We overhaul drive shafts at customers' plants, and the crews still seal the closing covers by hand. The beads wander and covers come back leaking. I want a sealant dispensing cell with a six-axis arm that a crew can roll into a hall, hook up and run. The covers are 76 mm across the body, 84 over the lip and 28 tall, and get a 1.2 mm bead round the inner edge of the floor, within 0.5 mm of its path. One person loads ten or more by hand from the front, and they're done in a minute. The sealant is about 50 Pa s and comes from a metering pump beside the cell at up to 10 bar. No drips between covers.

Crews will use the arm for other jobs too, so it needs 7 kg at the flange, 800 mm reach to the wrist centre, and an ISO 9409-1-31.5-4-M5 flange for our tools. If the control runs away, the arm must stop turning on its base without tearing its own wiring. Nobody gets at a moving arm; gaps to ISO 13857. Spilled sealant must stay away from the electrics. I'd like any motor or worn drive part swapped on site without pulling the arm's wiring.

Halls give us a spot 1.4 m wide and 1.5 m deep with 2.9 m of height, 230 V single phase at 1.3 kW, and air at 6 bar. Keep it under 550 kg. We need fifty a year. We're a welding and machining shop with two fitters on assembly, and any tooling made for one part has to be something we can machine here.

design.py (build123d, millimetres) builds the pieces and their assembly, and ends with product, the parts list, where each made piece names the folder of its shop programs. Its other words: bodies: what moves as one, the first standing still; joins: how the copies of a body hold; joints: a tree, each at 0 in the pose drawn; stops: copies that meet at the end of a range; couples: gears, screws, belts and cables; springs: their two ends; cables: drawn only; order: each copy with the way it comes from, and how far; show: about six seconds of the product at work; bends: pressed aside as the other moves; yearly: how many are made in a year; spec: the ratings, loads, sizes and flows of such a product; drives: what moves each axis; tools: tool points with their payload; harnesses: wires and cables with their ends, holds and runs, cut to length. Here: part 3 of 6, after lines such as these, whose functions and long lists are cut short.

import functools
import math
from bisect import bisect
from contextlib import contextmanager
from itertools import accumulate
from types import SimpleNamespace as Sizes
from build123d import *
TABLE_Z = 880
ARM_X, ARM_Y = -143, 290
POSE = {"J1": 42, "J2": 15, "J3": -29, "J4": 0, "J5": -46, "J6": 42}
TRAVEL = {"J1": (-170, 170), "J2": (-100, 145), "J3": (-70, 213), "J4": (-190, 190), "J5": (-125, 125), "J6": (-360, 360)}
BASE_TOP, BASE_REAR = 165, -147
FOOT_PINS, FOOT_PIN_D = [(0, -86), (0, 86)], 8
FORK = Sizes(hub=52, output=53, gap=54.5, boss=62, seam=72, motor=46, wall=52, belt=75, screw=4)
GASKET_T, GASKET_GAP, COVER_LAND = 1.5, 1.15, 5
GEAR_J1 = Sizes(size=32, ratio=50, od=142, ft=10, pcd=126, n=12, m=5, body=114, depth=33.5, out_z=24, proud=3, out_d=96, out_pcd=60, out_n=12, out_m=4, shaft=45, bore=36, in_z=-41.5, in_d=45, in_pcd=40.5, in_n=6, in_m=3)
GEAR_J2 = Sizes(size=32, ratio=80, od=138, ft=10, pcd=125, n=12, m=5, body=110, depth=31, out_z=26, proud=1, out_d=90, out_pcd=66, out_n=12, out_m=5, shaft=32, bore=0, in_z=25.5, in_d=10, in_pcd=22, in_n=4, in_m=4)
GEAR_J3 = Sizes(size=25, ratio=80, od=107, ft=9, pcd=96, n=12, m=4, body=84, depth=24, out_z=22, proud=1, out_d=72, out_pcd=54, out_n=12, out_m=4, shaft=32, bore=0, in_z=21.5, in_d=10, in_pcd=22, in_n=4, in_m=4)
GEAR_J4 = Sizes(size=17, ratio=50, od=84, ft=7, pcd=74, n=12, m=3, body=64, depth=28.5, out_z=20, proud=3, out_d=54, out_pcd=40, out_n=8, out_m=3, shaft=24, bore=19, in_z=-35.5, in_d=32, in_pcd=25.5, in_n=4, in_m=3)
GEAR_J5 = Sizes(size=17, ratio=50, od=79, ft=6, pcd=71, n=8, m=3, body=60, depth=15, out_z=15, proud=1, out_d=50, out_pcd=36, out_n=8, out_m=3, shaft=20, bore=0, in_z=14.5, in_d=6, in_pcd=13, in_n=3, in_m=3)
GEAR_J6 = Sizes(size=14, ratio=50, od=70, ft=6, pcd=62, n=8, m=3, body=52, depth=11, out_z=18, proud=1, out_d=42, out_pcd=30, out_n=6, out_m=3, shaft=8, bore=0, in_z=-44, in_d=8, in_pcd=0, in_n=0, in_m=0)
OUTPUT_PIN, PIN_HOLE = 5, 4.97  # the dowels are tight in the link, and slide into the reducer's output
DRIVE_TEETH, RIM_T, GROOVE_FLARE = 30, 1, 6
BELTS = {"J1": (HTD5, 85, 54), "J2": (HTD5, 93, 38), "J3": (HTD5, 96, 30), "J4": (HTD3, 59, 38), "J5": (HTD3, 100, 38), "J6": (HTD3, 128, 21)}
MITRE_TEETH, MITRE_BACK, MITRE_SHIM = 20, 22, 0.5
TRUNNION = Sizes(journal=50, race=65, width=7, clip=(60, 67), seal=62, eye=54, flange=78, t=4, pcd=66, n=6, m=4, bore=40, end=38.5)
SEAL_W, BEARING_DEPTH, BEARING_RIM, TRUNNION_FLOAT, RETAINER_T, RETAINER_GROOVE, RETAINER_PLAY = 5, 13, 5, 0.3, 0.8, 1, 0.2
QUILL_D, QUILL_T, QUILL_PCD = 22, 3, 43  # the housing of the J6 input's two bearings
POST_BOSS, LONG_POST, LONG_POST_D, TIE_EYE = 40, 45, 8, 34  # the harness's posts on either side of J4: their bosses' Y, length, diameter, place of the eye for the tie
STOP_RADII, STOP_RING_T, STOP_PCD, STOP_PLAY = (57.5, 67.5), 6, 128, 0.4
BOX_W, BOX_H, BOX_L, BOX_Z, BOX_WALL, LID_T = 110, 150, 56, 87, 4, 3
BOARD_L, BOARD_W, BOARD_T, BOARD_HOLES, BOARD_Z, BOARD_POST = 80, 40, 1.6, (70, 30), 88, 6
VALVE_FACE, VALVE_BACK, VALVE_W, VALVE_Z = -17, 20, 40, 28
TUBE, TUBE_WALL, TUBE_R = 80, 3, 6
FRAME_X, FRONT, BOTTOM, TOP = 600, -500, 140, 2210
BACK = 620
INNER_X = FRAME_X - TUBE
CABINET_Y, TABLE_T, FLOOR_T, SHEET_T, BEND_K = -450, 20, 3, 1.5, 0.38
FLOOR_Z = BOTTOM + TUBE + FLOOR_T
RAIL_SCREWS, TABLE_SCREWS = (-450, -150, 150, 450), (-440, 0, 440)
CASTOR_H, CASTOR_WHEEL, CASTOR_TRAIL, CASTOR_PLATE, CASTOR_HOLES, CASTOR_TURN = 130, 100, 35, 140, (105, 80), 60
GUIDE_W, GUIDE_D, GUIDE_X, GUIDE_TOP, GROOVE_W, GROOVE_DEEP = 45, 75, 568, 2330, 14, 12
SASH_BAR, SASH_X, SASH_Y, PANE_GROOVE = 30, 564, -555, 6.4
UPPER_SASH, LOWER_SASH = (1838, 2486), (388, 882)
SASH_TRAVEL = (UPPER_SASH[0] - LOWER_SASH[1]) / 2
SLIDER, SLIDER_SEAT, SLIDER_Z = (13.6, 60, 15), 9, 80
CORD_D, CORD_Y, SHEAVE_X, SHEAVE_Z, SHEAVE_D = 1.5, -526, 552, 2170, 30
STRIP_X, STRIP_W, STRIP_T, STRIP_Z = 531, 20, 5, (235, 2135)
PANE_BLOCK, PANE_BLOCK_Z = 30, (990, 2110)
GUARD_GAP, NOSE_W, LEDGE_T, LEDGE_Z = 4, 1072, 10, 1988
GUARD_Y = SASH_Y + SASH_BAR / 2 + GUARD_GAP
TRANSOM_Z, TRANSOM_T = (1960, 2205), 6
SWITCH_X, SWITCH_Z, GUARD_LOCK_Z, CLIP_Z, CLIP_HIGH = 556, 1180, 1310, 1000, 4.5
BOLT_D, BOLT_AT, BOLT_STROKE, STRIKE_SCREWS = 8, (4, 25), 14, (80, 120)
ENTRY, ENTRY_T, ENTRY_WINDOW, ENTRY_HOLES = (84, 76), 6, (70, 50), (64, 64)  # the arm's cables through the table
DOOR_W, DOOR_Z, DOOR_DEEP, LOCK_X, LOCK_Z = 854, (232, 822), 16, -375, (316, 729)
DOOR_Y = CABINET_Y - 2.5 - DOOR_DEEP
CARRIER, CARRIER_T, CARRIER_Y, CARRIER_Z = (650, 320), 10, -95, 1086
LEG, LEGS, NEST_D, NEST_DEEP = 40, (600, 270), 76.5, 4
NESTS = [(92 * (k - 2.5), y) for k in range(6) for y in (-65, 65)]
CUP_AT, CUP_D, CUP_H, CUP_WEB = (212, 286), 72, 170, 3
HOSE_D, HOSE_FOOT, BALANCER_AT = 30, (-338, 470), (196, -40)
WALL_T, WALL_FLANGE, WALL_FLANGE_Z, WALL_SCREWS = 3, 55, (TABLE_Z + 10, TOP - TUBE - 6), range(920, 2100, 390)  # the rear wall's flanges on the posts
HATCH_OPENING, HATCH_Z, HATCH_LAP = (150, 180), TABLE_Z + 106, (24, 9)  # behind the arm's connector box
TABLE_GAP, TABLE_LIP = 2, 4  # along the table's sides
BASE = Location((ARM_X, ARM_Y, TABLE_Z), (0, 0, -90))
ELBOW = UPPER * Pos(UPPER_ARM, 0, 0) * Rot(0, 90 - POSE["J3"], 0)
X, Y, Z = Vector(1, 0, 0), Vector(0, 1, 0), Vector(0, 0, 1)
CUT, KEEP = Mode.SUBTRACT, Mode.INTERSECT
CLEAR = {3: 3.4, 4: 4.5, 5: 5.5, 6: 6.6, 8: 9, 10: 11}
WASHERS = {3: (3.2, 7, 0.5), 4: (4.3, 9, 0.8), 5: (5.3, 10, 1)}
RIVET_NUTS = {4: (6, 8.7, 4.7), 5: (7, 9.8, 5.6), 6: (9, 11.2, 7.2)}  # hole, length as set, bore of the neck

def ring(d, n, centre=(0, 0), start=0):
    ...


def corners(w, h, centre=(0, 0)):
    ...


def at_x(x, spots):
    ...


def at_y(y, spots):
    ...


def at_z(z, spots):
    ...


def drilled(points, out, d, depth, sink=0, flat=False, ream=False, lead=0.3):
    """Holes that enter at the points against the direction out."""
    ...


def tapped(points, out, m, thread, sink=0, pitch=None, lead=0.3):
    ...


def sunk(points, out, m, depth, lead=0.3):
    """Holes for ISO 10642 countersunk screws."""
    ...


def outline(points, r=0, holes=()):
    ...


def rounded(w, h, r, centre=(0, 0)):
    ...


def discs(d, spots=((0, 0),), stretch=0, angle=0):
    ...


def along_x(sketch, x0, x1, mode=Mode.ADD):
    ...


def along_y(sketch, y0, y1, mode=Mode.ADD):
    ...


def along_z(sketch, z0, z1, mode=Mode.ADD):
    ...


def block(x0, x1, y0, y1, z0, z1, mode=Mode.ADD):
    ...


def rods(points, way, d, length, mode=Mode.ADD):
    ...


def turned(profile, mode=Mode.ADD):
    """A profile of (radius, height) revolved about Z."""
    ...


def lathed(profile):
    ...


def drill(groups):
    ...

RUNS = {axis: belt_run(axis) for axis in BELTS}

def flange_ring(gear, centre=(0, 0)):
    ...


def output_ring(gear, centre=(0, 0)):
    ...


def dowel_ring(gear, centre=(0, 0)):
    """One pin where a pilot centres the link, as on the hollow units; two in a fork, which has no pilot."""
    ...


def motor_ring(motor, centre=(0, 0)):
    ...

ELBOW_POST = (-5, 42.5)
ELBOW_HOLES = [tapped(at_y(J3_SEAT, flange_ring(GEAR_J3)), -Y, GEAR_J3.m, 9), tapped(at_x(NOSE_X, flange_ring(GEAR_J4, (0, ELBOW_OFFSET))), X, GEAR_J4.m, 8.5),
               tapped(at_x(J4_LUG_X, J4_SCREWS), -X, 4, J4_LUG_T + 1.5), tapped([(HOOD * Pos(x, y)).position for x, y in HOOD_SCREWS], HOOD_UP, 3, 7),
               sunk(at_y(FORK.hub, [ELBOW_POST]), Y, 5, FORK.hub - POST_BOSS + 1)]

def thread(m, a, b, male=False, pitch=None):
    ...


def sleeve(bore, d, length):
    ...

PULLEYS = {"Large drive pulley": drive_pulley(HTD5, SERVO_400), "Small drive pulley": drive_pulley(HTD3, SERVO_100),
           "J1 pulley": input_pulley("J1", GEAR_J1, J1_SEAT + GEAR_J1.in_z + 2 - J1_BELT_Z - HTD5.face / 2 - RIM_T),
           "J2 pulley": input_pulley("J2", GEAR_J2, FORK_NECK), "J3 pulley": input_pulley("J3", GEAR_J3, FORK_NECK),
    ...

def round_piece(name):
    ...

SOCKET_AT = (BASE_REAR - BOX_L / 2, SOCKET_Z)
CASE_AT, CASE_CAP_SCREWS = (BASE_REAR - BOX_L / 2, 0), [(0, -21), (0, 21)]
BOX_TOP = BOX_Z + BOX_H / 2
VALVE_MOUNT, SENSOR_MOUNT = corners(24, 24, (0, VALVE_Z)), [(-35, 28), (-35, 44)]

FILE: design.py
def make_part_sensor():
    with BuildPart() as sensor:
        along_z(rounded(22, 15, 3, (VALVE_BACK - 11, SENSOR_MOUNT[0][0])), 22, 60)
        rods([(VALVE_BACK - 11, SENSOR_MOUNT[0][0], 60)], -Z, 9, 1, CUT)
        rods(at_x(VALVE_BACK, SENSOR_MOUNT), -X, 3, 8, CUT)
    return sensor.part


# ================================================================ The cell's made pieces
# Their screw holes follow from the fixings in the order of assembly.
HOLES = {}
POST_L, CROSS_L, SIDE_L = TOP - BOTTOM, 2 * INNER_X, BACK - FRONT - 2 * TUBE
TUBES = {"Left front post": POST_L, "Right front post": POST_L, "Rear post": POST_L, "Side rail": SIDE_L, "Table side rail": SIDE_L, "Cross rail": CROSS_L, "Table rail": CROSS_L, "Bearer": CROSS_L}


def tube_section():
    with BuildSketch() as section:
        RectangleRounded(TUBE, TUBE, TUBE_R)
        RectangleRounded(TUBE - 2 * TUBE_WALL, TUBE - 2 * TUBE_WALL, TUBE_R - TUBE_WALL, mode=CUT)
    return section.sketch


def guide_section():
    groove = SASH_Y - FRONT
    return outline(corners(GUIDE_W, GUIDE_D, (0, -GUIDE_D / 2)), 3, [rounded(2 * GROOVE_DEEP, GROOVE_W, 0.5, (-GUIDE_W / 2, groove)), rounded(GUIDE_W - 6, 41, 2, (0, -23.5)), rounded(25, 23, 2, (7, -58.5)), rounded(10, 7, 1, (-14.5, -68.5))])


def sash_section():
    """A T-slot outward (+X), the pane's groove inward, and a core for M6."""
    half = SASH_BAR / 2
    return outline(corners(SASH_BAR, SASH_BAR), 2, [rounded(8, 8.2, 0, (half, 0)), rounded(6.8, 16, 1, (half - 5.6, 0)), rounded(18, PANE_GROOVE, 0.5, (-half, 0)), discs(5), *[rounded(16, 6.5, 1, (-4.5, y)) for y in (-9.3, 9.3)]])


def leg_section():
    with BuildSketch() as section:
        RectangleRounded(LEG, LEG, 4)
        with PolarLocations(LEG / 2, 4):
            Rectangle(10, 8, mode=CUT)
        with PolarLocations(LEG / 2 - 8, 4):
            RectangleRounded(8, 13, 2, mode=CUT)
        with GridLocations(27, 27, 2, 2):
            RectangleRounded(7, 7, 1.5, mode=CUT)
        Circle(3.4, mode=CUT)
    return section.sketch


BARS = {"Left guide post": (guide_section, GUIDE_TOP - BOTTOM), "Right guide post": (guide_section, GUIDE_TOP - BOTTOM), "Sash rail": (sash_section, 2 * SASH_X),
        "Upper stile": (sash_section, UPPER_SASH[1] - UPPER_SASH[0] - 2 * SASH_BAR), "Lower stile": (sash_section, LOWER_SASH[1] - LOWER_SASH[0] - 2 * SASH_BAR),
        "Carrier leg": (leg_section, CARRIER_Z - 10 - TABLE_Z)}
FLATS = {"Edge strip": (STRIP_W, STRIP_T, STRIP_Z[1] - STRIP_Z[0]), "Carrier bearer": (LEG, 10, LEGS[1] + LEG)}


def bar(name, section, length):
    with BuildPart() as piece:
        extrude(section, length, dir=Z)
        drill(HOLES.get(name, []))
    return piece.part


def tube(name):
    return bar(name, tube_section(), TUBES[name])


def profile(name):
    return bar(name, BARS[name][0](), BARS[name][1])


def flat_bar(name):
    return bar(name, rounded(*FLATS[name][:2], 0), FLATS[name][2])


def panel_sizes(w, h, t, flanges=(), cuts=(), shift=0):
    """A sheet w by h over all, on Z = 0, with flanges (side, span, height) folded up; those at the two X sides are centred at Y = shift."""
    x0, x1, y0, y1 = (way.dot(X + Y) * (size / 2 - 2 * t * any(f[0] == way for f in flanges)) for way, size in ((-X, w), (X, w), (-Y, h), (Y, h)))
    return Sizes(w=w, h=h, t=t, cuts=cuts, shift=shift, web=rounded(x1 - x0, y1 - y0, 0 if flanges else 3, ((x0 + x1) / 2, (y0 + y1) / 2)),
                 flanges=[(way, (w if way.X else h) / 2, span, height) for way, span, height in flanges])


CLEAR_W, DEPTH, MID_Y = 2 * (INNER_X - TABLE_GAP), BACK - FRONT, (FRONT + BACK) / 2
DOOR_H = DOOR_Z[1] - DOOR_Z[0]
TABLE_D, TABLE_Y = BACK - 1 - GUARD_Y, (BACK - 1 + GUARD_Y) / 2
TRANSOM_Y = FRONT - STRIP_T - TRANSOM_T
PANE_W = 2 * (SASH_X - SASH_BAR + 8)
WALL_W, WALL_Y, WALL_Z = 2 * INNER_X - 0.4, BACK - TUBE - WALL_T, (TABLE_Z + TOP - 2) / 2
PANELS = {
    "Castor plate": panel_sizes(CASTOR_PLATE, CASTOR_PLATE, BOTTOM - CASTOR_H),
    "Table": panel_sizes(NOSE_W, TABLE_D, TABLE_T, cuts=[rounded(100, 2 * DEPTH, 2, (way * (CLEAR_W / 2 + 50), FRONT - STRIP_T - 3 + DEPTH - TABLE_Y)) for way in (1, -1)]),
    "Floor": panel_sizes(CLEAR_W, BACK - CABINET_Y - 4, FLOOR_T),
    "Roof": panel_sizes(2 * FRAME_X, DEPTH, FLOOR_T),
    "Header": panel_sizes(2 * GUIDE_X - 4, GUIDE_TOP - TOP - FLOOR_T, SHEET_T, [(Y, 2 * INNER_X - 80, 55)]),
    "Kick plate": panel_sizes(2 * GUIDE_X - 4, 88, SHEET_T, [(-Y, CLEAR_W, 28)]),
    "Rear wall": panel_sizes(WALL_W, TOP - TABLE_Z - 2, WALL_T, [(Y, WALL_W - 4 * WALL_T - 2, 28), *((way, WALL_FLANGE_Z[1] - WALL_FLANGE_Z[0], WALL_FLANGE) for way in (X, -X))],
                             [rounded(*HATCH_OPENING, 8, (ARM_X, WALL_Z - HATCH_Z))], WALL_Z - sum(WALL_FLANGE_Z) / 2),
    "Service hatch": panel_sizes(*(size + 2 * lap for size, lap in zip(HATCH_OPENING, HATCH_LAP)), WALL_T),
    "Back panel": panel_sizes(2 * FRAME_X - 20, 708, SHEET_T, cuts=[discs(8, [(x, y) for x in (-330, 330) for y in range(-150, 151, 30)], 200)]),
    "Side panel": panel_sizes(DEPTH - 20, 686, SHEET_T),
    "Front panel": panel_sizes(CLEAR_W, 708, 2, cuts=[rounded(DOOR_W - 34, 524, 8, (0, 8))]),
    "Cabinet door": panel_sizes(DOOR_W, DOOR_H, SHEET_T, [(way, (DOOR_H if way.X else DOOR_W) - 4 * SHEET_T - 1, DOOR_DEEP) for way in (X, -X, Y, -Y)]),
    "Mounting plate": panel_sizes(440, 400, FLOOR_T, [(Y, 440, 80)]),
    "Sensor bracket": panel_sizes(40, 140, 5, [(Y, 40, 48)]),
    "Side pane": panel_sizes(DEPTH - 20, 1356, 5),
    "Transom pane": panel_sizes(1086, TRANSOM_Z[1] - TRANSOM_Z[0], TRANSOM_T),
    "Transom ledge": panel_sizes(NOSE_W, TRANSOM_Y - GUARD_Y, LEDGE_T),
    "Upper pane": panel_sizes(PANE_W, BARS["Upper stile"][1] + 16, 4),
    "Lower pane": panel_sizes(PANE_W, BARS["Lower stile"][1] + 16, 6),  # thicker, so that the sashes weigh the same
}


def panel(name):
    sizes = PANELS[name]
    t = sizes.t
    with BuildPart() as piece:
        extrude(sizes.web, t, dir=Z)
        for way, edge, span, height in sizes.flanges:
            with BuildSketch(Plane(way * (edge - 2 * t) + Y * sizes.shift * abs(way.X), x_dir=way, z_dir=way.cross(Z))):
                with Locations((0, 2 * t)):
                    Circle(2 * t)
                    Circle(t, mode=CUT)
                Rectangle(2 * t, 2 * t, align=Align.MIN, mode=KEEP)
                with Locations((t, 2 * t)):
                    Rectangle(t, height - 2 * t, align=Align.MIN)
            extrude(amount=span / 2, both=True)
        for cut in sizes.cuts:
            along_z(cut, 0, t, CUT)
        drill(HOLES.get(name, []))
    return piece.part


def make_left_front_post():
    return tube("Left front post")


def make_right_front_post():
    return tube("Right front post")


def make_rear_post():
    return tube("Rear post")


def make_side_rail():
    return tube("Side rail")


def make_table_side_rail():
    return tube("Table side rail")


def make_cross_rail():
    return tube("Cross rail")


def make_table_rail():
    return tube("Table rail")


def make_bearer():
    return tube("Bearer")


def make_left_guide_post():
    return profile("Left guide post")


def make_right_guide_post():
    return profile("Right guide post")


def make_sash_rail():
    return profile("Sash rail")


def make_upper_stile():
    return profile("Upper stile")


def make_lower_stile():
    return profile("Lower stile")


def make_carrier_leg():
    return profile("Carrier leg")


def make_edge_strip():
    return flat_bar("Edge strip")


def make_carrier_bearer():
    return flat_bar("Carrier bearer")


def make_castor_plate():
    return panel("Castor plate")


def make_table():
    return panel("Table")


def make_floor():
    return panel("Floor")


def make_roof():
    return panel("Roof")


def make_header():
    return panel("Header")


def make_kick_plate():
    return panel("Kick plate")


def make_rear_wall():
    return panel("Rear wall")


def make_service_hatch():
    return panel("Service hatch")


def table_seal_section():
    """X = 0 is the frame's inner face and Y = 0 the table's top: a strip of 2.5 sheet squeezed in the gap, whose upper edge keeps spills on the table."""
    return outline(corners(2.5, 23, (-TABLE_GAP / 2, TABLE_LIP - 11.5)))


def make_table_seal():
    return bar("Table seal", table_seal_section(), WALL_Y - FRONT)


def make_back_panel():
    return panel("Back panel")


def make_side_panel():
    return panel("Side panel")


def make_front_panel():
    return panel("Front panel")


def make_cabinet_door():
    return panel("Cabinet door")


def make_mounting_plate():
    return panel("Mounting plate")


def make_sensor_bracket():
    return panel("Sensor bracket")


def make_side_pane():
    return panel("Side pane")


def make_transom_pane():
    return panel("Transom pane")


def make_transom_ledge():
    return panel("Transom ledge")


def make_upper_pane():
    return panel("Upper pane")


def make_lower_pane():
    return panel("Lower pane")


SLIDER_SCREWS = [(0, -18), (0, 18)]
SLIDER_HOLES = [drilled(at_z(SLIDER[2], SLIDER_SCREWS), Z, CLEAR[4], SLIDER[2] + 0.5), drilled(at_z(SLIDER[2], SLIDER_SCREWS), Z, 8, SLIDER[2] - SLIDER_SEAT, flat=True)]


def make_slider():
    with BuildPart() as slider:
        along_z(rounded(*SLIDER[:2], 2), 0, SLIDER[2])
        drill(SLIDER_HOLES)
    return slider.part


def make_cord_sheave():
    return round_piece("Cord sheave")


def make_cup_holder():
    return round_piece("Cup holder")


CARRIER_PINS = drilled(at_z(CARRIER_T, [(-LEGS[0] / 2, 0), (LEGS[0] / 2, 0)]), Z, 10.2, CARRIER_T + 0.3, flat=True)
NEST_HOLE = 56


def make_carrier():
    with BuildPart() as carrier:
        along_z(rounded(*CARRIER, 10), 0, CARRIER_T)
        rods(at_z(CARRIER_T, NESTS), -Z, NEST_D, NEST_DEEP, CUT)
        rods(at_z(0, NESTS), Z, NEST_HOLE, CARRIER_T, CUT)
        drill([CARRIER_PINS])
    return carrier.part


# ================================================================ The cell's bought pieces
def make_castor_top():
    with BuildPart() as plate:
        along_z(rounded(132, 104, 8), CASTOR_H - 3, CASTOR_H)
        rods([Z * (CASTOR_H - 3)], -Z, 64, 6)
        rods([Z * (CASTOR_H - 3)], -Z, 16, 14)
        rods(at_z(CASTOR_H, corners(*CASTOR_HOLES)), -Z, CLEAR[8], 3, CUT)
    return plate.part


def make_castor_fork():
    axle, crown = (CASTOR_TRAIL, CASTOR_WHEEL / 2), CASTOR_H - 9.1
    with BuildPart() as fork:
        along_y(outline([(-34, crown - 4), (-24, 80), (axle[0] - 12, axle[1] - 14), (axle[0] + 16, axle[1] - 14), (40, crown - 4)], 6), -25, 25)
        block(-60, 100, -21, 21, 0, crown - 9, CUT)
        rods([Z * crown], -Z, 70, 9)
        along_y(outline([(30, crown - 4), (30, crown - 8), (92, crown - 24), (93, crown - 20)]), -18, 18)  # brake pedal, drawn fixed
        rods([Z * crown], -Z, 16.1, 9, CUT)
        rods(at_y(-29, [axle]), Y, 12, 58)
    return fork.part


def make_castor_wheel():
    r = CASTOR_WHEEL / 2
    half = [(6.05, 20.9), (14, 20.9), (16, 10), (r - 14, 10), (r - 11, 18), (r - 3, 18), (r, 13)]
    return lathed(half + [(a, -b) for a, b in half[::-1]])


def make_sheave_stud():
    return lathed([(0, -12), (3, -12), (3, 0), (7, 0), (7, FRONT - CORD_Y - 5), (4, FRONT - CORD_Y - 5), (4, FRONT - CORD_Y + 5), (2.5, FRONT - CORD_Y + 5), (2.5, FRONT - CORD_Y - 6), (0, FRONT - CORD_Y - 6)])


def make_cord_anchor():
    with BuildPart() as anchor:
        turned([(0, -28), (2.5, -28), (2.5, 0), (5, 0), (5, 3), (3, 5), (3, 18), (0, 18)])
        rods([(-5, 0, CORD_Y - SASH_Y - SASH_BAR / 2)], X, 2.2, 10, CUT)
    return anchor.part


def make_hinge_pin_half():
    return lathed([(0, -36), (3, -34), (5, -29), (5, 0), (3, 0), (3, 18), (0, 18)])


def make_hinge_socket_half():
    return lathed([(3.05, 0.05), (5, 0.05), (5, 29), (3, 34), (0, 36), (0, 19), (3.05, 19)])


LOCK_L = CABINET_Y + 0.1 - DOOR_Y


def make_lock_body():
    return lathed([(7.05, 4), (12, 4), (14, 0), (11, 0), (11, 0.2 - LOCK_L), (6.05, 0.2 - LOCK_L), (6.05, -2), (7.05, -2)])


def make_lock_barrel():
    with BuildPart() as barrel:
        turned([(0, 3.5), (7, 3.5), (7, -1.95), (6, -1.95), (6, -LOCK_L), (0, -LOCK_L)])
        along_z(rounded(8, 8, 0), -LOCK_L - 2.8, -LOCK_L)
        rods([Z * (-LOCK_L - 3)], Z, 5, 11, CUT)
        block(-1, 1, -5, 5, 0.5, 4, CUT)
    return barrel.part


def make_lock_cam():
    with BuildPart() as cam:
        along_z(outline([(-45, -9), (10, -9), (10, 9), (-45, 9)], 4, [rounded(8.1, 8.1, 0)]), -LOCK_L - 3, -LOCK_L)
    return cam.part


def nut(m, flats, high):
    with BuildPart() as piece:
        with BuildSketch():
            RegularPolygon(flats / 2, 6, major_radius=False)
            Circle(m / 2, mode=CUT)
        extrude(amount=high)
    return piece.part


def rivet_nut(m):
    """As set: its head flush, its neck folded to a collar behind the wall."""
    hole, length, neck = RIVET_NUTS[m]
    r, back, thread_start = hole / 2, -TUBE_WALL, m + 0.5 - length
    return lathed([(neck / 2, 0), (r + 0.5, 0), (r, -0.5), (r, back), (1.3 * r, back), (1.3 * r, back - 1), (r, back - 1), (r, -length), (m / 2, -length), (m / 2, thread_start), (neck / 2, thread_start)])


def weld_stud(d, length):
    return lathed([(0, 0), (5, 0), (5, 1), (d / 2, 1), (d / 2, length), (0, length)])


def push_button():
    return lathed([(0, -14), (11, -14), (11, 0), (15, 0), (15, 9), (12.5, 11), (12, 9), (11.5, 12), (0, 12.5)])


def make_emergency_stop():
    return lathed([(0, -14), (11, -14), (11, 0), (15, 0), (15, 8), (10, 10), (10, 17), (20, 19), (20, 26), (14, 31), (0, 33)])


def make_main_switch_plate():
    with BuildPart() as plate:
        along_z(rounded(65, 65, 6), 0, 8)
        rods([Z * 0], -Z, 22, 14)
    return plate.part


def make_main_switch_knob():
    with BuildPart() as knob:
        turned([(0, 8), (27, 8), (26, 18), (0, 18)])
        along_z(rounded(13, 50, 5), 18, 34)
    return knob.part


def contact_block(w, h, deep):
    with BuildPart() as body:
        along_z(rounded(w, h, 3), -SHEET_T - deep, -SHEET_T)
        rods([Z * -SHEET_T], -Z, 22, 15, CUT)
    return body.part


def lugged(w, h, deep, r=4):
    """An enclosure on Z = 0, with a lug for M4 above and below."""
    with BuildPart() as body:
        along_z(rounded(w, h, r), 0, deep)
        chamfer(body.faces().sort_by(Axis.Z)[-1].edges(), 1.5)
        along_z(rounded(14, h + 26, 5), 0, 3)
        rods(at_z(0, lugs(h)), Z, CLEAR[4], 3, CUT)
    return body.part


def lugs(h):
    return [(0, way * (h / 2 + 7)) for way in (1, -1)]


STATION, INTERLOCK, DOOR_TAG, AIR_VALVE, REGULATOR, SHUT_OFF, CARRIER_SENSOR = (42, 220, 40), (22, 88, 22), (22, 46, 10), (26, 70, 36), (44, 110, 48), (40, 60, 44), (24, 46, 24)


def make_button_station():
    with BuildPart() as station:
        add(lugged(*STATION))
        rods(at_z(STATION[2], [(0, y) for y in (15, -30, -75)]), Z, 26, 6)
        rods([(0, 75, STATION[2])], -Z, 22, 16, CUT)
    return station.part


def make_guard_lock():
    with BuildPart() as lock:
        add(lugged(*INTERLOCK))
        rods([(*BOLT_AT, 1)], Z, BOLT_D + 1.1, BOLT_STROKE + 2, CUT)
        rods([(*BOLT_AT, 1)], Z, BOLT_D + 0.1, INTERLOCK[2], CUT)
    return lock.part


def make_guard_bolt():
    with BuildPart() as bolt:
        rods([(*BOLT_AT, 1)], Z, BOLT_D + 1, 2)
        rods([(*BOLT_AT, 1)], Z, BOLT_D, INTERLOCK[2] - 1)
        chamfer(bolt.faces().sort_by(Axis.Z)[-1].edges(), 1)
    return bolt.part


def make_lock_strike():
    """Y = 0 is the upper sash's lower edge. The jaw hangs behind the lower sash, with a notch for the bolt."""
    notch = GUARD_LOCK_Z + BOLT_AT[1] + SASH_TRAVEL - UPPER_SASH[0]
    with BuildPart() as strike:
        block(-8, 8, 2, STRIKE_SCREWS[1] + 8, 0, 4)
        block(-16, 8, notch - 15, 10, 3, 9)
        along_z(discs(BOLT_D + 3, [(-15, notch)], 10), 0, 9, CUT)
        rods([(0, y, 0) for y in STRIKE_SCREWS], Z, CLEAR[5], 4, CUT)
    return strike.part


def make_cable_entry():
    """A frame in two halves. The foam that closes its slot is left out"""
    with BuildPart() as entry:
        along_z(rounded(*ENTRY, 5), 0, ENTRY_T)
        along_z(discs(24, stretch=44), 0, ENTRY_T, CUT)
        rods(at_z(0, corners(*ENTRY_HOLES)), Z, CLEAR[4], ENTRY_T, CUT)
    return entry.part


def make_pane_block():
    """Z = 0 lies on the post, and the face toward +X on the pane."""
    with BuildPart() as pane_block:
        along_z(rounded(PANE_BLOCK, PANE_BLOCK, 3), 0, PANE_BLOCK)
        rods([Z * 0], Z, 5, 13, CUT)
        rods([(PANE_BLOCK / 2, 0, PANE_BLOCK - 10)], -X, 5, 10, CUT)
    return pane_block.part


def cable_clip(bore):
    with BuildPart() as clip:
        along_z(rounded(16, 16, 2), 0, 1.5)
        rods([(0, -4, CLIP_HIGH)], Y, 7.4, 8)
        rods([(0, -4, CLIP_HIGH)], Y, bore, 8, CUT)
    return clip.part


def make_grommet():
    return lathed([(5, -TUBE_WALL), (6.5, -TUBE_WALL), (6.5, 0), (8.5, 0), (8, 1.2), (6, 1.2), (5, 0)])


def make_mode_switch():
    with BuildPart() as switch:
        add(push_button())
        along_x(rounded(20, 24, 6, (0, 22)), -1.2, 1.2)  # its key, drawn fixed
    return switch.part


def make_carrier_sensor():
    """Its lens looks up at the carrier."""
    with BuildPart() as sensor:
        add(lugged(*CARRIER_SENSOR))
        rods([(0, CARRIER_SENSOR[1] / 2, 14)], -Y, 12, 1, CUT)
    return sensor.part


def make_air_regulator():
    with BuildPart() as unit:
        add(lugged(*REGULATOR, 12))
        rods([(0, 20, REGULATOR[2])], Z, 40, 14)
    return unit.part


def make_shut_off_valve():
    with BuildPart() as unit:
        add(lugged(*SHUT_OFF))
        rods([Z * SHUT_OFF[2]], Z, 32, 6)
        along_z(rounded(36, 9, 4), SHUT_OFF[2] + 6, SHUT_OFF[2] + 18)  # its knob, drawn fixed
    return unit.part


def make_junction_box():
    with BuildPart() as box:
        along_y(rounded(160, 186, 4, (0, 93)), -40, 40)
        along_y(outline(corners(170, 196, (0, 93)), 0, [rounded(158, 184, 3, (0, 93))]), -27, -26, CUT)
        along_z(rounded(190, 20, 5), 0, 3)
        rods(at_z(0, [(-88, 0), (88, 0)]), Z, CLEAR[5], 3, CUT)
    return box.part


CONTROLLER, CONTROLLER_AT, CONTROLLER_GLANDS = (470, 320, 400), (-240, -140), [(-16, 200), (200, 200)]

def make_controller():
    w, d, h = CONTROLLER
    with BuildPart() as cabinet:
        along_z(rounded(w, d, 6), 0, h)
        along_z(rounded(w + 44, 240, 6), 0, 3)
        rods(at_z(0, corners(w + 24, 200)), Z, CLEAR[6], 3, CUT)
        along_y(discs(6, [(90, z) for z in range(60, 200, 16)], 180), -d / 2, 3 - d / 2, CUT)
        rods(at_y(-d / 2, [(-170, 340), (-100, 340)]), -Y, 36, 20)
        rods(at_y(d / 2, CONTROLLER_GLANDS), Y, 36, 20)
        along_x(rounded(12, 7, 0, (-100, 262)), w / 2 - 14, w / 2, CUT)  # RJ45
    return cabinet.part


def make_din_rail():
    """EN 60715, 35 x 7.5."""
    half = [(12.5, 0), (13.5, 0), (13.5, 6.5), (17.5, 6.5), (17.5, 7.5), (12.5, 7.5), (12.5, 1)]
    with BuildPart() as rail:
        along_x(outline(half[1:] + [(-y, z) for y, z in half[:0:-1]]), -215, 215)
        rods(at_z(0, [(-205, 0), (0, 0), (205, 0)]), Z, CLEAR[5], 1, CUT)
    return rail.part


# Units on the rail: place in X, width, height, depth.
RAIL_UNITS = {"Terminal block": (455, 60, 60, 48), "Circuit breaker": (400, 36, 86, 70), "Power supply": (352, 45, 100, 100), "Safety relay": (298, 45, 100, 110), "Logic controller": (190, 150, 100, 75)}


def rail_unit(name):
    _, w, h, deep = RAIL_UNITS[name]
    with BuildPart() as unit:
        along_z(rounded(w, h, 2), 4, deep - 12)
        along_z(rounded(w, 45, 2), deep - 12, deep)
        block(-w, w, -17.55, 17.55, 6.5, 7.5, CUT)
        block(-w, w, -16, 16, 0, 7.5, CUT)
        rods(at_z(deep - 12, [(6 * (k - (w // 6 - 2) / 2), y * (h / 2 - 4)) for k in range(w // 6 - 1) for y in (1, -1)]), -Z, 3.5, 4, CUT)
    return unit.part


def make_signal_lamp_foot():
    with BuildPart() as foot:
        along_z(rounded(56, 26, 10, (14, 0)), 0, 22)
        along_z(rounded(14, 52, 5, (30, 0)), 0, 3)
        rods([Z * 0], Z, 20, 220)
        rods([(30, y, 0) for _, y in lugs(26)], Z, CLEAR[4], 3, CUT)
    return foot.part


def make_signal_lamp():
    tiers = [(r, 220 + 42 * k + z) for k in range(3) for r, z in ((13, 0), (13, 3), (15, 4), (15, 41))]
    return lathed([(0, 220), *tiers, (11, 352), (0, 352)])


def make_side_duct():
    with BuildPart() as duct:
        along_z(outline(corners(18, 40), 2, [rounded(15, 37, 1)]), 0, 2150)
        rods(at_x(9, [(0, z) for z in (75, 1075, 2075)]), -X, CLEAR[4], 3, CUT)
        rods(at_x(-9, [(0, z) for z in (75, 1075, 2075)]), X, 10, 3, CUT)
    return duct.part


BALANCER_LEAN, BALANCER_L = 7, 185


def make_balancer_eye():
    with BuildPart() as eye:
        turned([(0, 12), (4, 12), (4, 0), (9, 0), (9, -5), (0, -5)])
        with Locations(Plane.XZ * Pos(0, -16)):
            Torus(12, 3)
    return eye.part


def make_balancer():
    with BuildPart() as body:
        with Locations(Plane.YZ * Pos(0, -8)):
            Torus(10.5, 2.5)
        with Locations(Plane.YZ * Pos(0, -76)):
            Cylinder(58, 36)
        fillet([e for e in body.edges().filter_by(GeomType.CIRCLE) if e.radius > 50], 8)
        rods([(-28, 0, -76)], X, 34, 14)
        rods([Z * -130], -Z, 12, BALANCER_L - 130)
    return body.part


def make_hose_sling():
    with BuildPart() as sling:
        along_x(outline([(-19, -19), (19, -19), (19, 19), (4, 34), (4, 100), (-4, 100), (-4, 34), (-19, 19)], 3, [discs(HOSE_D + 0.5)]), -14, 14)
        along_x(outline([(-3, 58), (-3, 66), (-42, 104), (-46, 100)]), -14, 14)  # the loose end of its strap
    return sling.part


HOSE_BUSH, OUTLET_TAIL = 40, 30


def hose_bush(wall, top):
    return lathed([(HOSE_D / 2 + 0.5, -wall - 8), (HOSE_BUSH / 2, -wall - 8), (HOSE_BUSH / 2, 0), (24, 0), (23, top), (HOSE_D / 2 + 0.5, top)])


def make_hose_outlet():
    """The valve's air joins the conduit in its tail, under the cabinet's floor."""
    with BuildPart() as outlet:
        add(hose_bush(FLOOR_T, 50))
        add(Pos(0, 0, -OUTLET_TAIL) * sleeve(HOSE_D + 1, HOSE_BUSH - 2, OUTLET_TAIL))
    return outlet.part


def make_waste_cup():
    return lathed([(0, 0), (CUP_D / 2, 0), (CUP_D / 2, CUP_H), (CUP_D / 2 - 1.5, CUP_H), (CUP_D / 2 - 1.5, 2), (0, 2)])


def make_closing_cover():
    r = NEST_D / 2 - 0.25
    return lathed([(0, 0), (r - 2, 0), (r, 2), (r, 26), (r + 4, 27), (r + 4, 28.2), (r - 1.2, 27), (r - 1.2, 2.5), (r - 2.5, 1.2), (0, 1.2)])


# ================================================================ Parts list and order of assembly
PIECES, PLACES, BODIES, STEPS = {}, {}, {"frame": []}, [[]]
JOINS, JOINTS, COUPLES, DRIVES, STOPS, MOTORS, BELT_DRIVES, POSTS = [], [], [], [], [], {}, {}, {}
YELLOW, DARK, RED, GREY = "#e6cf1e paint", "#444b52 paint", "#a3180c paint", "#a9acb0 paint"
ALU, PROFILE, STEEL, SHEET, POM = "aluminium 6061-T6", "aluminium 6063-T6", "mild steel S235", "steel DC01", "acetal (POM)"
CAP, BUTTON, FLAT, SET = "ISO4762", "ISO7380", "ISO10642", "ISO4026"
HERE, FLIP = Location(), Rot(180, 0, 0)


def made(names, material, finish, **words):
    for name in names.split(", "):
        PIECES[name] = {"folder": name.lower().replace(" ", "_"), "material": material, "finish": finish, **words}


def bought(name, sold_as, material=None, finish=None, grams=None, **words):
    PIECES[name] = {"bought": sold_as, **{k: v for k, v in {"material": material, "finish": finish, "grams": grams, **words}.items() if v}}
    return name


def frame(at, z, x=None):
    return Plane(at, x_dir=x, z_dir=z).location


def spot(place, *at):
    return (place * Pos(Vector(*at))).position


def way_of(place, way=Z):
    return spot(place, way) - place.position


def copies(name, places, body):
    names = []
    for place in places if isinstance(places, list) else [places]:
        PLACES.setdefault(name, []).append(place)
        names.append(f"{name}-{len(PLACES[name])}")
    BODIES.setdefault(body, []).extend(names)
    return names


def put(names, way=None, travel=60, **words):
    STEPS[-1].append({"put": names, **({"from": way, "travel": travel} if way is not None else {}), **words})
    return names


def fit(name, places, body, way=None, travel=60, join=None, **words):
    names = put(copies(name, places, body), way, travel, **words)
    JOINS.extend([n, *join] for n in names if join)
    return names[0]


@contextmanager
def aside(name, way=None, travel=60, **words):
    """What is put together on the bench and goes in as one."""
    STEPS.append([])
    yield
    steps = STEPS.pop()
    STEPS[-1].append({"group": name, "steps": steps})
    put(["@" + name], way, travel, **words)


def screws(kind, m, length, place, points, out, body, travel=None):
    """Cap screws are of class 12.9. All screws of arm, valve and sashes go in with medium thread locker."""
    name = {CAP: "Cap screw", BUTTON: "Button screw", FLAT: "Countersunk screw", SET: "Set screw"}[kind] + f" M{m}x{length}"
    return fit(bought(name, f"{kind} M{m}x{length}"), [place * frame(p, out) for p in points], body, way_of(place, out), travel or length + 2)


def slot_screws(m, length, place, points, out, body):
    """Cap screws on washers, which bridge their slots."""
    fit(bought(f"Washer M{m}", f"ISO7089 M{m}"), [place * frame(p, out) for p in points], body, way_of(place, out), length)
    screws(CAP, m, length, place, [p + out * WASHERS[m][2] for p in points], out, body)


def dowels(d, length, place, points, out, body, into):
    fit(bought(f"Dowel {d}x{length}", f"ISO2338 {d}x{length}"), [place * frame(p, -out) for p in points], body, way_of(place, out), length + 2, (into, "press"))


def pull_dowels(length, place, points, out, body, into):
    name = bought(f"Pull dowel {OUTPUT_PIN}x{length}", f"dowel pin with pulling thread, DIN 7979 D {OUTPUT_PIN} x {length}, hardened", "steel", "bright steel", length / 8)
    fit(name, [place * frame(p, -out) for p in points], body, way_of(place, out), length + 2, (into, "press"))


def diamond(d, length, place, at, locator, out, body, into, head_first=False):
    """A diamond pin, with its lands square to the line from the pilot or round dowel."""
    name = bought(f"Diamond pin {d}x{length}", f"diamond locating pin {d} x {length}, straight, with pulling thread, hardened, shank ground to m6", "steel", "bright steel", round(d * d * length / 200, 1))
    shank = frame(at, -out, at - locator) * (HERE if head_first else Pos(0, 0, length) * FLIP)
    fit(name, place * shank, body, way_of(place, out), length + 2, (into, "press"))


def holes_in(copy, holes):
    """The first copy of a piece decides its holes."""
    name, _, number = copy.rpartition("-")
    if number == "1" and "folder" in PIECES[name]:
        back = PLACES[name][0].inverse()
        holes.points, holes.out = [Vector(*(round(v, 3) for v in spot(back, p))) for p in holes.points], Vector(*(round(v) for v in way_of(back, holes.out)))
        HOLES.setdefault(name, []).append(holes)
        if holes.m > 10:
            PIECES[name].setdefault("threads", []).extend(thread(holes.m, p, p - holes.out * (holes.thread - 2 * holes.pitch), pitch=holes.pitch) for p in holes.points)


def puts(step, copy):
    return copy in step.get("put", ()) or any(puts(inner, copy) for inner in step.get("steps", ()))


def rivet_nuts(m, points, out, into, under):
    """Threads for a thin wall, set just before the copy that covers them."""
    hole, length, _ = RIVET_NUTS[m]
    name = bought(f"Rivet nut M{m}", f"blind rivet nut M{m}, knurled, small countersunk head, sheet 0.5-3, steel", "steel", "zinc steel", {4: 1.1, 5: 1.6, 6: 3.4}[m], set=True, threads=[thread(m, Z * (m + 0.5 - length), Z * -length)])
    fit(name, [frame(p, out) for p in points], "frame", out, length + 3, (into, "stake"))
    holes_in(into, drilled(points, out, hole, TUBE_WALL + 0.5, sink=hole + 1))
    step = STEPS[0].pop()
    STEPS[0].insert(next(k for k, other in enumerate(STEPS[0]) if puts(other, under)), step)


def fasten(kind, m, length, points, out, through, into, deep=0, body="frame", travel=None):
    """Screws through (copy, thickness) layers into a piece that is tapped so deep, or else has rivet nuts."""
    screws(kind, m, length, HERE, points, out, body, travel)
    for k, (copy, t) in enumerate(through):
        holes_in(copy, sunk(points, out, m, t + 0.5) if kind == FLAT and k == 0 else drilled(points, out, CLEAR[m] if deep else min(m + 1.5, 7), t + 0.5))
        points = [p - out * t for p in points]
    holes_in(into, tapped(points, out, m, deep)) if deep else rivet_nuts(m, points, out, into, through[-1][0])


def fasten_earthed(length, points, out, through, into):
    """A coated panel's screws; a toothed washer under the first bites through to the metal."""
    washer = fit(bought("Contact washer", "serrated lock washer DIN 6798 A 5.3", "spring steel", "zinc steel", 0.3), frame(points[0], out), "frame", out, 10)
    fasten(BUTTON, 5, length, [points[0] + out * 0.6], out, [(washer, 0.6), *through], into)
    fasten(BUTTON, 5, length, points[1:], out, through, into)


# ---- Frame
made("Left front post, Right front post, Rear post, Side rail, Table side rail, Cross rail, Table rail, Bearer, Castor plate", STEEL, RED)
POST_X, POST_Y, HALF = FRAME_X - TUBE / 2, (FRONT + TUBE / 2, BACK - TUBE / 2), TUBE / 2
SIDES = {-1: "Left", 1: "Right"}
SIDE_RAILS = {}


def side_frame(side):
    front = fit(f"{SIDES[side]} front post", Pos(side * POST_X, POST_Y[0], BOTTOM), "frame")
    SIDE_RAILS[side] = [fit(name, frame((side * POST_X, FRONT + TUBE, z), Y, X * side), "frame", Y, join=(front, "weld")) for name, z in (("Side rail", BOTTOM + HALF), ("Table side rail", TABLE_Z - HALF), ("Side rail", TOP - HALF))]
    rear = fit("Rear post", frame((side * POST_X, POST_Y[1], BOTTOM), Z, X * side), "frame", Y)
    JOINS.extend([rail, rear, "weld"] for rail in SIDE_RAILS[side])  # MAG fillet welds


side_frame(-1)
UNDER_TABLE = TABLE_Z - TABLE_T - HALF
CROSSES = [("Cross rail", CABINET_Y + HALF, BOTTOM + HALF, -1, 0), ("Cross rail", POST_Y[1], BOTTOM + HALF, 1, None), ("Cross rail", POST_Y[0], TOP - HALF, -1, None), ("Cross rail", POST_Y[1], TOP - HALF, -1, None),
           ("Table rail", CABINET_Y + HALF, UNDER_TABLE, -1, 1), ("Table rail", POST_Y[1], UNDER_TABLE, 1, None), ("Bearer", ARM_Y, UNDER_TABLE, -1, 1), ("Bearer", CONTROLLER_AT[1] + 200, BOTTOM + HALF, -1, 0)]
CROSS_COPIES = [fit(name, frame((out * INNER_X, y, z), X * -out, Y * out), "frame", X) for name, y, z, out, _ in CROSSES]
with aside("right side frame", X, 100):
    side_frame(1)
for rail, (_, y, _, _, level) in zip(CROSS_COPIES, CROSSES):
    JOINS.extend([rail, SIDE_RAILS[side][level] if level is not None else f"Rear post-{k + 1}" if y > 0 else f"{SIDES[side]} front post-1", "weld"] for k, side in enumerate(SIDES))

CASTOR = "swivel castor with brake, 100 x 36 polyurethane, plate 132 x 104, 200 kg"
bought("Castor top", CASTOR, "steel", RED, 330)
bought("Castor fork", CASTOR, "steel", RED, 520)
bought("Castor wheel", CASTOR, "PA6", "#7c1410 plastic", 260)
CORNERS = [(side, end, post) for side, posts in ((-1, ("Left front post-1", "Rear post-1")), (1, ("Right front post-1", "Rear post-2"))) for end, post in zip((FRONT + TUBE, BACK - TUBE), posts)]
for side, y, post in CORNERS:
    fit("Castor plate", Pos(side * INNER_X, y, CASTOR_H), "frame", -Z, join=(post, "weld"))
bought("Earth stud", "welding stud M5 x 12", "mild steel S235", "copper", 3, threads=[thread(5, Z * 1, Z * 12, True)])
fit("Earth stud", frame((INNER_X, -300, TABLE_Z - 60), -X), "frame", -X, 20, (SIDE_RAILS[1][1], "weld"))
fit("Earth stud", frame((-110, BACK - TUBE, UNDER_TABLE - 25), -Y), "frame", -Y, 20, ("Table rail-2", "weld"))
# The welded frame is straightened, drilled from templates that span its tubes, and coated with the studs capped.
for k, (side, y, _) in enumerate(CORNERS, 1):
    foot = Pos(side * INNER_X, y, 0)
    turned_by = foot * Rot(0, 0, -90 + side * CASTOR_TURN)
    axle = turned_by * frame((CASTOR_TRAIL, 0, CASTOR_WHEEL / 2), Y)
    put(copies("Castor top", foot, "frame") + copies("Castor fork", turned_by, f"castor {k}") + copies("Castor wheel", axle, f"wheel {k}"), -Z)
    for u, v in corners(*CASTOR_HOLES):
        fasten(BUTTON, 8, 12, [spot(foot, u, v, CASTOR_H - 3)], -Z, [(f"Castor top-{k}", 3)], f"Castor plate-{k}", 12.5)
        STEPS[-1][-1] = {"put": STEPS[-1][-1]["put"], "path": [[0, 0, -12.3], [3 * u, 3 * v, 0]]}
    JOINTS += [{"name": f"castor {k}", "type": "hinge", "on": "frame", "moves": f"castor {k}", "at": spot(foot, 0, 0, CASTOR_H - 12), "axis": Z},
               {"name": f"wheel {k}", "type": "hinge", "on": f"castor {k}", "moves": f"wheel {k}", "at": axle.position, "axis": way_of(axle)}]

made("Floor, Mounting plate", "galvanised steel DX51D", "zinc steel")
made("Table, Carrier, Carrier bearer, Edge strip", ALU, "aluminium")
fit("Floor", Pos(0, (CABINET_Y + BACK) / 2, FLOOR_Z - FLOOR_T), "frame", -Y, 1200)
for y, rail, row, kind, m in ((CABINET_Y + HALF, "Cross rail-1", RAIL_SCREWS, BUTTON, 5), (POST_Y[1], "Cross rail-2", RAIL_SCREWS, BUTTON, 5), (CROSSES[7][1], "Bearer-2", TABLE_SCREWS, BUTTON, 6)):
    fasten(kind, m, 16, at_z(FLOOR_Z, [(x, y) for x in row]), Z, [("Floor-1", FLOOR_T)], rail)
fit("Table", Pos(0, TABLE_Y, TABLE_Z - TABLE_T), "frame", -Y, 1200)
for y, rail in ((CABINET_Y + HALF, "Table rail-1"), (POST_Y[1], "Table rail-2"), (ARM_Y, "Bearer-1")):
    fasten(FLAT, 6, 35, at_z(TABLE_Z, [(x, y) for x in TABLE_SCREWS]), Z, [("Table-1", TABLE_T)], rail)
made("Rear wall, Service hatch", "aluminium 5052-H32", "#cfdad6 paint")
fit("Rear wall", frame((0, WALL_Y, WALL_Z), Y, X), "frame", path=[[0, -60, 0], [0, 0, 1400]])  # its foot is bedded in sealant
fasten_earthed(16, at_y(WALL_Y, [(x, TOP - HALF) for x in RAIL_SCREWS]), -Y, [("Rear wall-1", WALL_T)], "Cross rail-4")
fasten(BUTTON, 5, 12, at_z(TABLE_Z + WALL_T, [(x, WALL_Y + 19) for x in (-400, 0, 400)]), Z, [("Rear wall-1", WALL_T)], "Table-1", 11)
for k, side in enumerate(SIDES, 1):
    fasten(BUTTON, 5, 16, at_x(side * (WALL_W / 2 - WALL_T), [(POST_Y[1], z) for z in WALL_SCREWS]), X * -side, [("Rear wall-1", INNER_X - WALL_W / 2 + WALL_T)], f"Rear post-{k}")
made("Table seal", "rubber NBR", "grey rubber")
for side in SIDES:
    fit("Table seal", frame((side * INNER_X, WALL_Y if side > 0 else FRONT, TABLE_Z), Y * -side, X * side), "frame", Z, 25, ("Table-1", "glue"))

# ---- Arm
# Base and swivel bear the J1 stop's forces, and come from the foundry heat-treated: their grade is A356-T6
made("Base", "aluminium A356", DARK)
made("Swivel, Upper arm, Elbow, Forearm", "aluminium A356", YELLOW)
made("Wrist", "aluminium A356", "#2b2d36 paint")
made("Swivel belt cover, Swivel cable cover, Upper belt cover, Upper cable cover, Forearm right cover, Forearm left cover, Elbow hood", "PA12", YELLOW)
made("Swivel gasket, Upper gasket, Forearm gasket, Hood gasket, Lid gasket, Bottom gasket", "rubber NBR", "black rubber")
made(", ".join(PULLEYS) + ", Trunnion, Wrist trunnion, Forearm adapter, J4 motor bracket, J1 bearing plate, J6 quill, Stop buffer, Long post", ALU, "aluminium")
made("J2 pulley flange, J3 pulley flange, J5 pulley flange", "aluminium 5052-H32", "aluminium")
made("Bottom plate, Battery lid, Connector box", ALU, DARK)
made("J1 motor plate, Sensor bracket", STEEL, "zinc steel")
made("J1 keeper, J4 keeper", "stainless steel 304", "stainless steel")
made("Stop dog, Stop block, Stop ring", "alloy steel 42CrMo4", "blackened steel")
made("Cross shaft, Tool flange", "steel C45", "blackened steel")
made("J1 guide tube, J4 guide tube", POM, "white plastic")
made("Battery board", "FR4", "green plastic")
SERVO_GRAMS = {600: (1120, 370, 330, 80), 400: (830, 280, 310, 80), 100: (290, 80, 130, 40)}
# Rated and peak torques of high-torque gear sets, and grams. The J1 unit's bearing is rated for a tilting moment of 580 N m.
GEARS = {"J1": (GEAR_J1, 99, 281, (1650, 550, 400)), "J2": (GEAR_J2, 153, 395, (2000, 600, 600)), "J3": (GEAR_J3, 82, 178, (890, 300, 310)),
         "J4": (GEAR_J4, 21, 44, (520, 190, 90)), "J5": (GEAR_J5, 21, 44, (290, 120, 60)), "J6": (GEAR_J6, 7, 23, (210, 90, 50))}
SPEEDS = {"J1": 370, "J2": 310, "J3": 410, "J4": 550, "J5": 545, "J6": 1000}
EFFICIENCY, MOTOR_RPM = 0.75, 3000


def turning(name, on, place, **words):
    JOINTS.append({"name": name, "type": "hinge", "on": on, "moves": words.pop("moves", name), "at": place.position, "axis": way_of(place), **words})


def reducer(axis, place, input_place, parent, child, sense):
    """A strain wave unit with its two hinges. With its input on the output's side, its housing rides on the child link."""
    g, rated, _, grams = GEARS[axis]
    sold_as = f"strain wave reducer, high-torque {'hollow' if g.bore else 'cup'} unit {g.size} with crossed roller bearing, {g.ratio} to 1, {rated} N m" + ", built to order" * (axis in ("J5", "J6"))
    inward = math.copysign(2.5 * g.in_m - 2.2, -g.in_z)
    bought(f"{axis} reducer housing", sold_as, "alloy steel", "grey steel", grams[0], threads=[thread(3, p, p + Z * 7) for p in at_z(-g.depth, ring(QUILL_PCD, 3)) if not g.in_n]
           + [thread(g.m, p, p - Z * g.ft) for p in at_z(g.ft, ring(STOP_PCD, g.n)) if g is GEAR_J1])
    bought(f"{axis} flexspline", sold_as, "bearing steel", "bright steel", grams[1], threads=[thread(g.out_m, p, p - Z * (2 * g.out_m + 1)) for p in at_z(g.out_z, output_ring(g))])
    bought(f"{axis} wave generator", sold_as, "alloy steel", "bright steel", grams[2], threads=[thread(g.in_m, p, p + Z * inward) for p in at_z(g.in_z, ring(g.in_pcd, g.in_n))])
    carried = g.in_z > 0
    put(copies(f"{axis} reducer housing", place, child if carried else parent) + copies(f"{axis} flexspline", place, parent if carried else child) + copies(f"{axis} wave generator", input_place, f"{axis} input"), way_of(place) if STEPS[-1] else None, 70)
    turning(axis, parent, place * Pos(0, 0, g.out_z - 5) * (HERE if sense > 0 else FLIP), moves=child, range=[end - POSE[axis] for end in TRAVEL[axis]])
    turning(f"{axis} input", parent, place)
    COUPLES.append({"follows": f"{axis} input", "drive": axis, "ratio": sense * (g.ratio + 1 if carried else -g.ratio), "between": [f"{axis} wave generator-1", f"{axis} {'reducer housing' if carried else 'flexspline'}-1"], "unit": True})


def flange_screws(axis, place, length, body):
    g = GEARS[axis][0]
    screws(CAP, g.m, length, place, at_z(g.ft, flange_ring(g)), Z, body)


def belt_frames(axis, link, motor_at, joint_at, out):
    """The belt's middle plane at the motor, and the two pulleys turned into mesh."""
    run = RUNS[axis]
    belt = link * frame(motor_at, out, joint_at - motor_at)
    return belt, belt * Rot(0, 0, run.phase1), belt * Pos(run.centres, 0, 0) * Rot(0, 0, run.phase2)


def on_belt(name, mesh):
    return mesh * Pos(0, 0, -PULLEYS[name].z - PULLEYS[name].form.face / 2)


def servo(axis, s, place, mesh, body, reverse=False):
    """A motor with its pulley keyed on."""
    sold_as, stem = f"AC servo motor 200 V {s.watts} W, flange {s.square}, with 24 V brake and absolute encoder", f"Servo {s.watts} W"
    grams, name = SERVO_GRAMS[s.watts], "Large drive pulley" if s.shaft > 10 else "Small drive pulley"
    rise = (mesh.position - place.position).length
    stator = copies(bought(f"{stem} stator", sold_as, "steel", "black paint", grams[0], threads=[thread(s.m, p, p - Z * 9) for p in at_z(0, motor_ring(s))]), place, body)
    rotor = copies(bought(f"{stem} rotor", sold_as, "steel", "bright steel", grams[1]), mesh * Pos(0, 0, -rise), f"{axis} motor")
    brake = copies(bought(f"{stem} brake", sold_as, "steel", "dark grey paint", grams[2]), place, body)
    encoder = copies(bought(f"{stem} encoder", sold_as, "PBT-GF30", "#c0281e plastic", grams[3]), place, body)
    put(stator + rotor + brake + encoder)
    seat_at = on_belt(name, mesh * FLIP if reverse else mesh)
    wheel = fit(name, seat_at, f"{axis} motor", way_of(place), 30)
    hole = PULLEYS[name].cross[0]
    length = 6 if s.shaft > 10 else 5
    screws(SET, hole.m, length, seat_at, [Vector(-s.shaft / 2 + 0.5 * (s.shaft < 10) - length, 0, hole.points[0].Z)], -X, f"{axis} motor", 14)
    turning(f"{axis} motor", body, place)
    MOTORS[axis] = Sizes(sizes=s, place=place, encoder=encoder[0], pulley=wheel)
    g, rated, peak, _ = GEARS[axis]
    torque = s.watts * 30 / math.pi / MOTOR_RPM * BELTS[axis][2] / DRIVE_TEETH * g.ratio * EFFICIENCY
    DRIVES.append({"joint": axis, "by": stator + rotor, "rated": min(rated, round(torque)), "peak": min(peak, round(3 * torque)), "speed": SPEEDS[axis], "brake": True})


def belt(axis, place, body, driven, joint=None):
    run = RUNS[axis]
    length = run.teeth * run.form.pitch
    name = bought(f"{axis} belt", f"timing belt round-tooth {run.form.pitch} mm, {run.form.width} wide, endless, {length} long, {run.teeth} teeth", "rubber", "black rubber", round(length * run.form.width * run.form.pitch / 1300, 1), flexible=True)
    BELT_DRIVES[axis] = joint or f"{axis} input", driven, fit(name, place, body, in_place="wound")  # slipped over its pulleys with the motor slack


def bearing(number, sizes, place, inner, outer, housing, way=Z, travel=25):
    sold_as = f"BEARING {number}" if number != 6810 else "thin section ball bearing 6810, 50 x 65 x 7"
    grams = (22, 30) if number == 6810 else (None, None)
    rings = [copies(bought(f"Bearing {number} {ring_name} ring", sold_as, weight and "bearing steel", weight and "bright steel", weight), place, body)[0] for ring_name, body, weight in zip(("inner", "outer"), (inner, outer), grams)]
    put(rings, way_of(place, way), travel)
    JOINS.append([rings[1], housing, "press"])  # bearings are sealed; their light press fits are drawn at nominal size
    return rings[0]


def shaft_seal(shaft, d, place, body, housing):
    fit(bought(f"Shaft seal {shaft}", f"radial shaft seal {shaft} x {d} x {SEAL_W}, FKM", "rubber FKM", "#4a3328 rubber", d // 7), place, body, way_of(place), 20, (housing, "press"))


def far_bearing(number, t, fork, hub, parent, child, housing):
    side = hub * frame((0, fork.hub - BEARING_DEPTH, 0), Y)
    bearing(number, t, side, parent, child, housing, -Z, 2 * fork.hub)
    retainer = bought(f"Retaining ring {t.race}", f"light snap ring for a bore of {t.race}, {RETAINER_T} thick", "spring steel", "blackened steel", t.race // 18, flexible=True)
    fit(retainer, side * Pos(0, 0, -RETAINER_PLAY) * FLIP, child, way_of(hub, -Y), 2 * fork.hub, (housing, "snap"))
    shaft_seal(t.journal, t.seal, side * Pos(0, 0, t.width + 0.4), child, housing)


def close_fork(fork, link, joint, g, body, casting, length):
    (first, second), pin_length = at_y(-fork.boss, dowel_ring(g, joint)), 4 * fork.screw - 2
    pull_dowels(pin_length, link, [first], -Y, body, casting)
    diamond(OUTPUT_PIN, pin_length, link, second, first, -Y, body, casting, head_first=True)
    screws(CAP, g.out_m, length, link, at_y(-fork.boss, output_ring(g, joint)), -Y, body)


def trunnion_screws(t, fork, link, joint, body):
    """Tightened last, once a turn of the joint has let the trunnion centre itself in its bearing."""
    screws(BUTTON, t.m, 4 * t.m - 4, link, at_y(fork.boss + t.t, ring(t.pcd, t.n, joint)), Y, body)


def cross_drive(axis, s, fork, link, centre, side, sockets, mesh, body):
    """A motor across a link: in from the far side, screwed through its wall's slots."""
    with aside(f"{axis} servo", way_of(link, Y * -side), 2 * fork.belt + 10):
        servo(axis, s, link * frame(at_y(side * fork.motor, [centre])[0], Y * side, sockets), mesh, body)
    slot_screws(s.m, 2 * s.m + 4, link, at_y(side * fork.wall, motor_ring(s, centre)), Y * side, body)


def input_wheel(axis, name, place, kind, length):
    g, top = GEARS[axis][0], PULLEYS[name].top
    wheel = fit(name, place, f"{axis} input", way_of(place), 40)
    fit(name + " flange", place * Pos(0, 0, top), f"{axis} input", way_of(place), 10)
    screws(kind, g.in_m, length, place, at_z(top + RIM_T, ring(g.in_pcd, g.in_n)), Z, f"{axis} input")
    return wheel


def tie_post(link, at, out, body):
    return fit(bought("Tie post", "hexagon standoff M5 x 20, male and female", "steel", "zinc steel", 8, threads=[thread(5, Z * 0, Z * -8, True), thread(5, Z * 20, Z * 10)]), link * frame(at, out, X), body, way_of(link, out), 30)


def long_post(link, at, body, *moves):
    return fit("Long post", link * frame(at_y(POST_BOSS, [at])[0], -Y, X), body, path=[way_of(link, move) for move in moves])


def earth_screw(length, at, out, lead):
    """A screw on a spot left bare of paint. Gives the end for its ring terminal."""
    return {"on": screws(BUTTON, 5, length, BASE, [at + out], out, "frame"), "by": "ring M5", "at": spot(BASE, at), "out": way_of(BASE, lead), "row": way_of(BASE, out)}


def main_joint(axis, s, link, child_link, joint, motor_at, sockets, parent, child, way):
    """J2 and J3: the child's hub, with its reducer and bearing, slides between the parent's cheeks."""
    g = GEARS[axis][0]
    run, drive, driven = belt_frames(axis, link, *at_y(-FORK.belt, [motor_at, joint]), -Y)
    unit, wheel_at = child_link * frame((0, g.out_z - FORK.output, 0), -Y, X), on_belt(f"{axis} pulley", driven)
    with aside(child, way, 220):
        casting = fit(child.capitalize(), child_link, child)
        far_bearing(6810, TRUNNION, FORK, child_link, parent, child, casting)
        reducer(axis, unit, wheel_at * Pos(0, 0, -g.in_z), parent, child, -1 if axis == "J2" else 1)
        PLACES[f"{axis} flexspline"][0] = link * frame(at_y(g.out_z - FORK.output, [joint])[0], -Y, X)
        flange_screws(axis, unit, 4 * g.m, child)
        if child == "elbow":  # the screw of its harness post lies behind the cheek
            POSTS["elbow"] = long_post(ELBOW, ELBOW_POST, child, -Y * 1, X * -15 + Z * 10, Z * 50)
            screws(FLAT, 5, 20, ELBOW, ELBOW_HOLES[-1].points, Y, child)
    close_fork(FORK, link, joint, g, parent, parent.capitalize() + "-1", 16)
    fit("Trunnion", link * frame(at_y(FORK.boss, [joint])[0], Y, X), parent, way_of(link, Y), 45)
    trunnion_screws(TRUNNION, FORK, link, joint, parent)
    cross_drive(axis, s, FORK, link, motor_at, -1, sockets, drive, parent)
    belt(axis, run, parent, input_wheel(axis, f"{axis} pulley", wheel_at, CAP, 35))


def mitre_gear(place, body):
    """Its shim is picked by depth gauge; the backlash of 0.04 to 0.1 is then tried at the J6 pulley."""
    fit(bought("Mitre shim", f"bearing shim 8 x 10 x {MITRE_SHIM}, of a set from 0.2 to 0.8", "spring steel", "bright steel", 0.1), place * Pos(0, 0, MITRE_BACK), body, way_of(place, -Z), 20)
    name = bought("Mitre gear", "spiral mitre gear of a matched pair, module 1, 20 teeth, bore 8, hardened", "steel C45", "blackened steel", 17, threads=[thread(3, (4, 0, MITRE_BACK - 5), (8, 0, MITRE_BACK - 5))])
    gear = fit(name, place, body, way_of(place, -Z), 20)
    screws(SET, 3, 4, place, [Vector(7.5, 0, MITRE_BACK - 5)], X, body, 8)
    return gear


def side_covers(names, seal, link, fork, spots, body):
    for name, way in zip(names, (-1, 1)):
        out = way_of(link, Y * way)
        fit(seal, link * frame((0, way * fork.seam + GASKET_T * (way > 0), 0), -Y, X), body, out, 30)
        fit(name, link, body, out, 40)
        screws(CAP, fork.screw, 2 * fork.screw + 4, link, at_y(way * (fork.seam + COVER_LAND), spots), Y * way, body, 30)


BOX_BACK = BASE_REAR - BOX_L
LID = BASE * frame((BOX_BACK - GASKET_GAP - LID_T, 0, 0), X, Y)
BOARD = LID * Pos(0, BOARD_Z, LID_T + BOARD_POST)
SOCKETS = [BASE * frame(at_y(way * BOX_W / 2, [SOCKET_AT])[0], Y * way, X * -way) for way in (-1, 1)]  # power, signals
CASE = BASE * Pos(*CASE_AT, BOX_TOP)

ARM_PINS = [spot(BASE, p) for p in at_z(0, FOOT_PINS)]
holes_in("Table-1", drilled(ARM_PINS, Z, FOOT_PIN_D, TABLE_T + 2, ream=True))
dowels(FOOT_PIN_D, 24, HERE, [p + Z * 10 for p in ARM_PINS], Z, "frame", "Table-1")
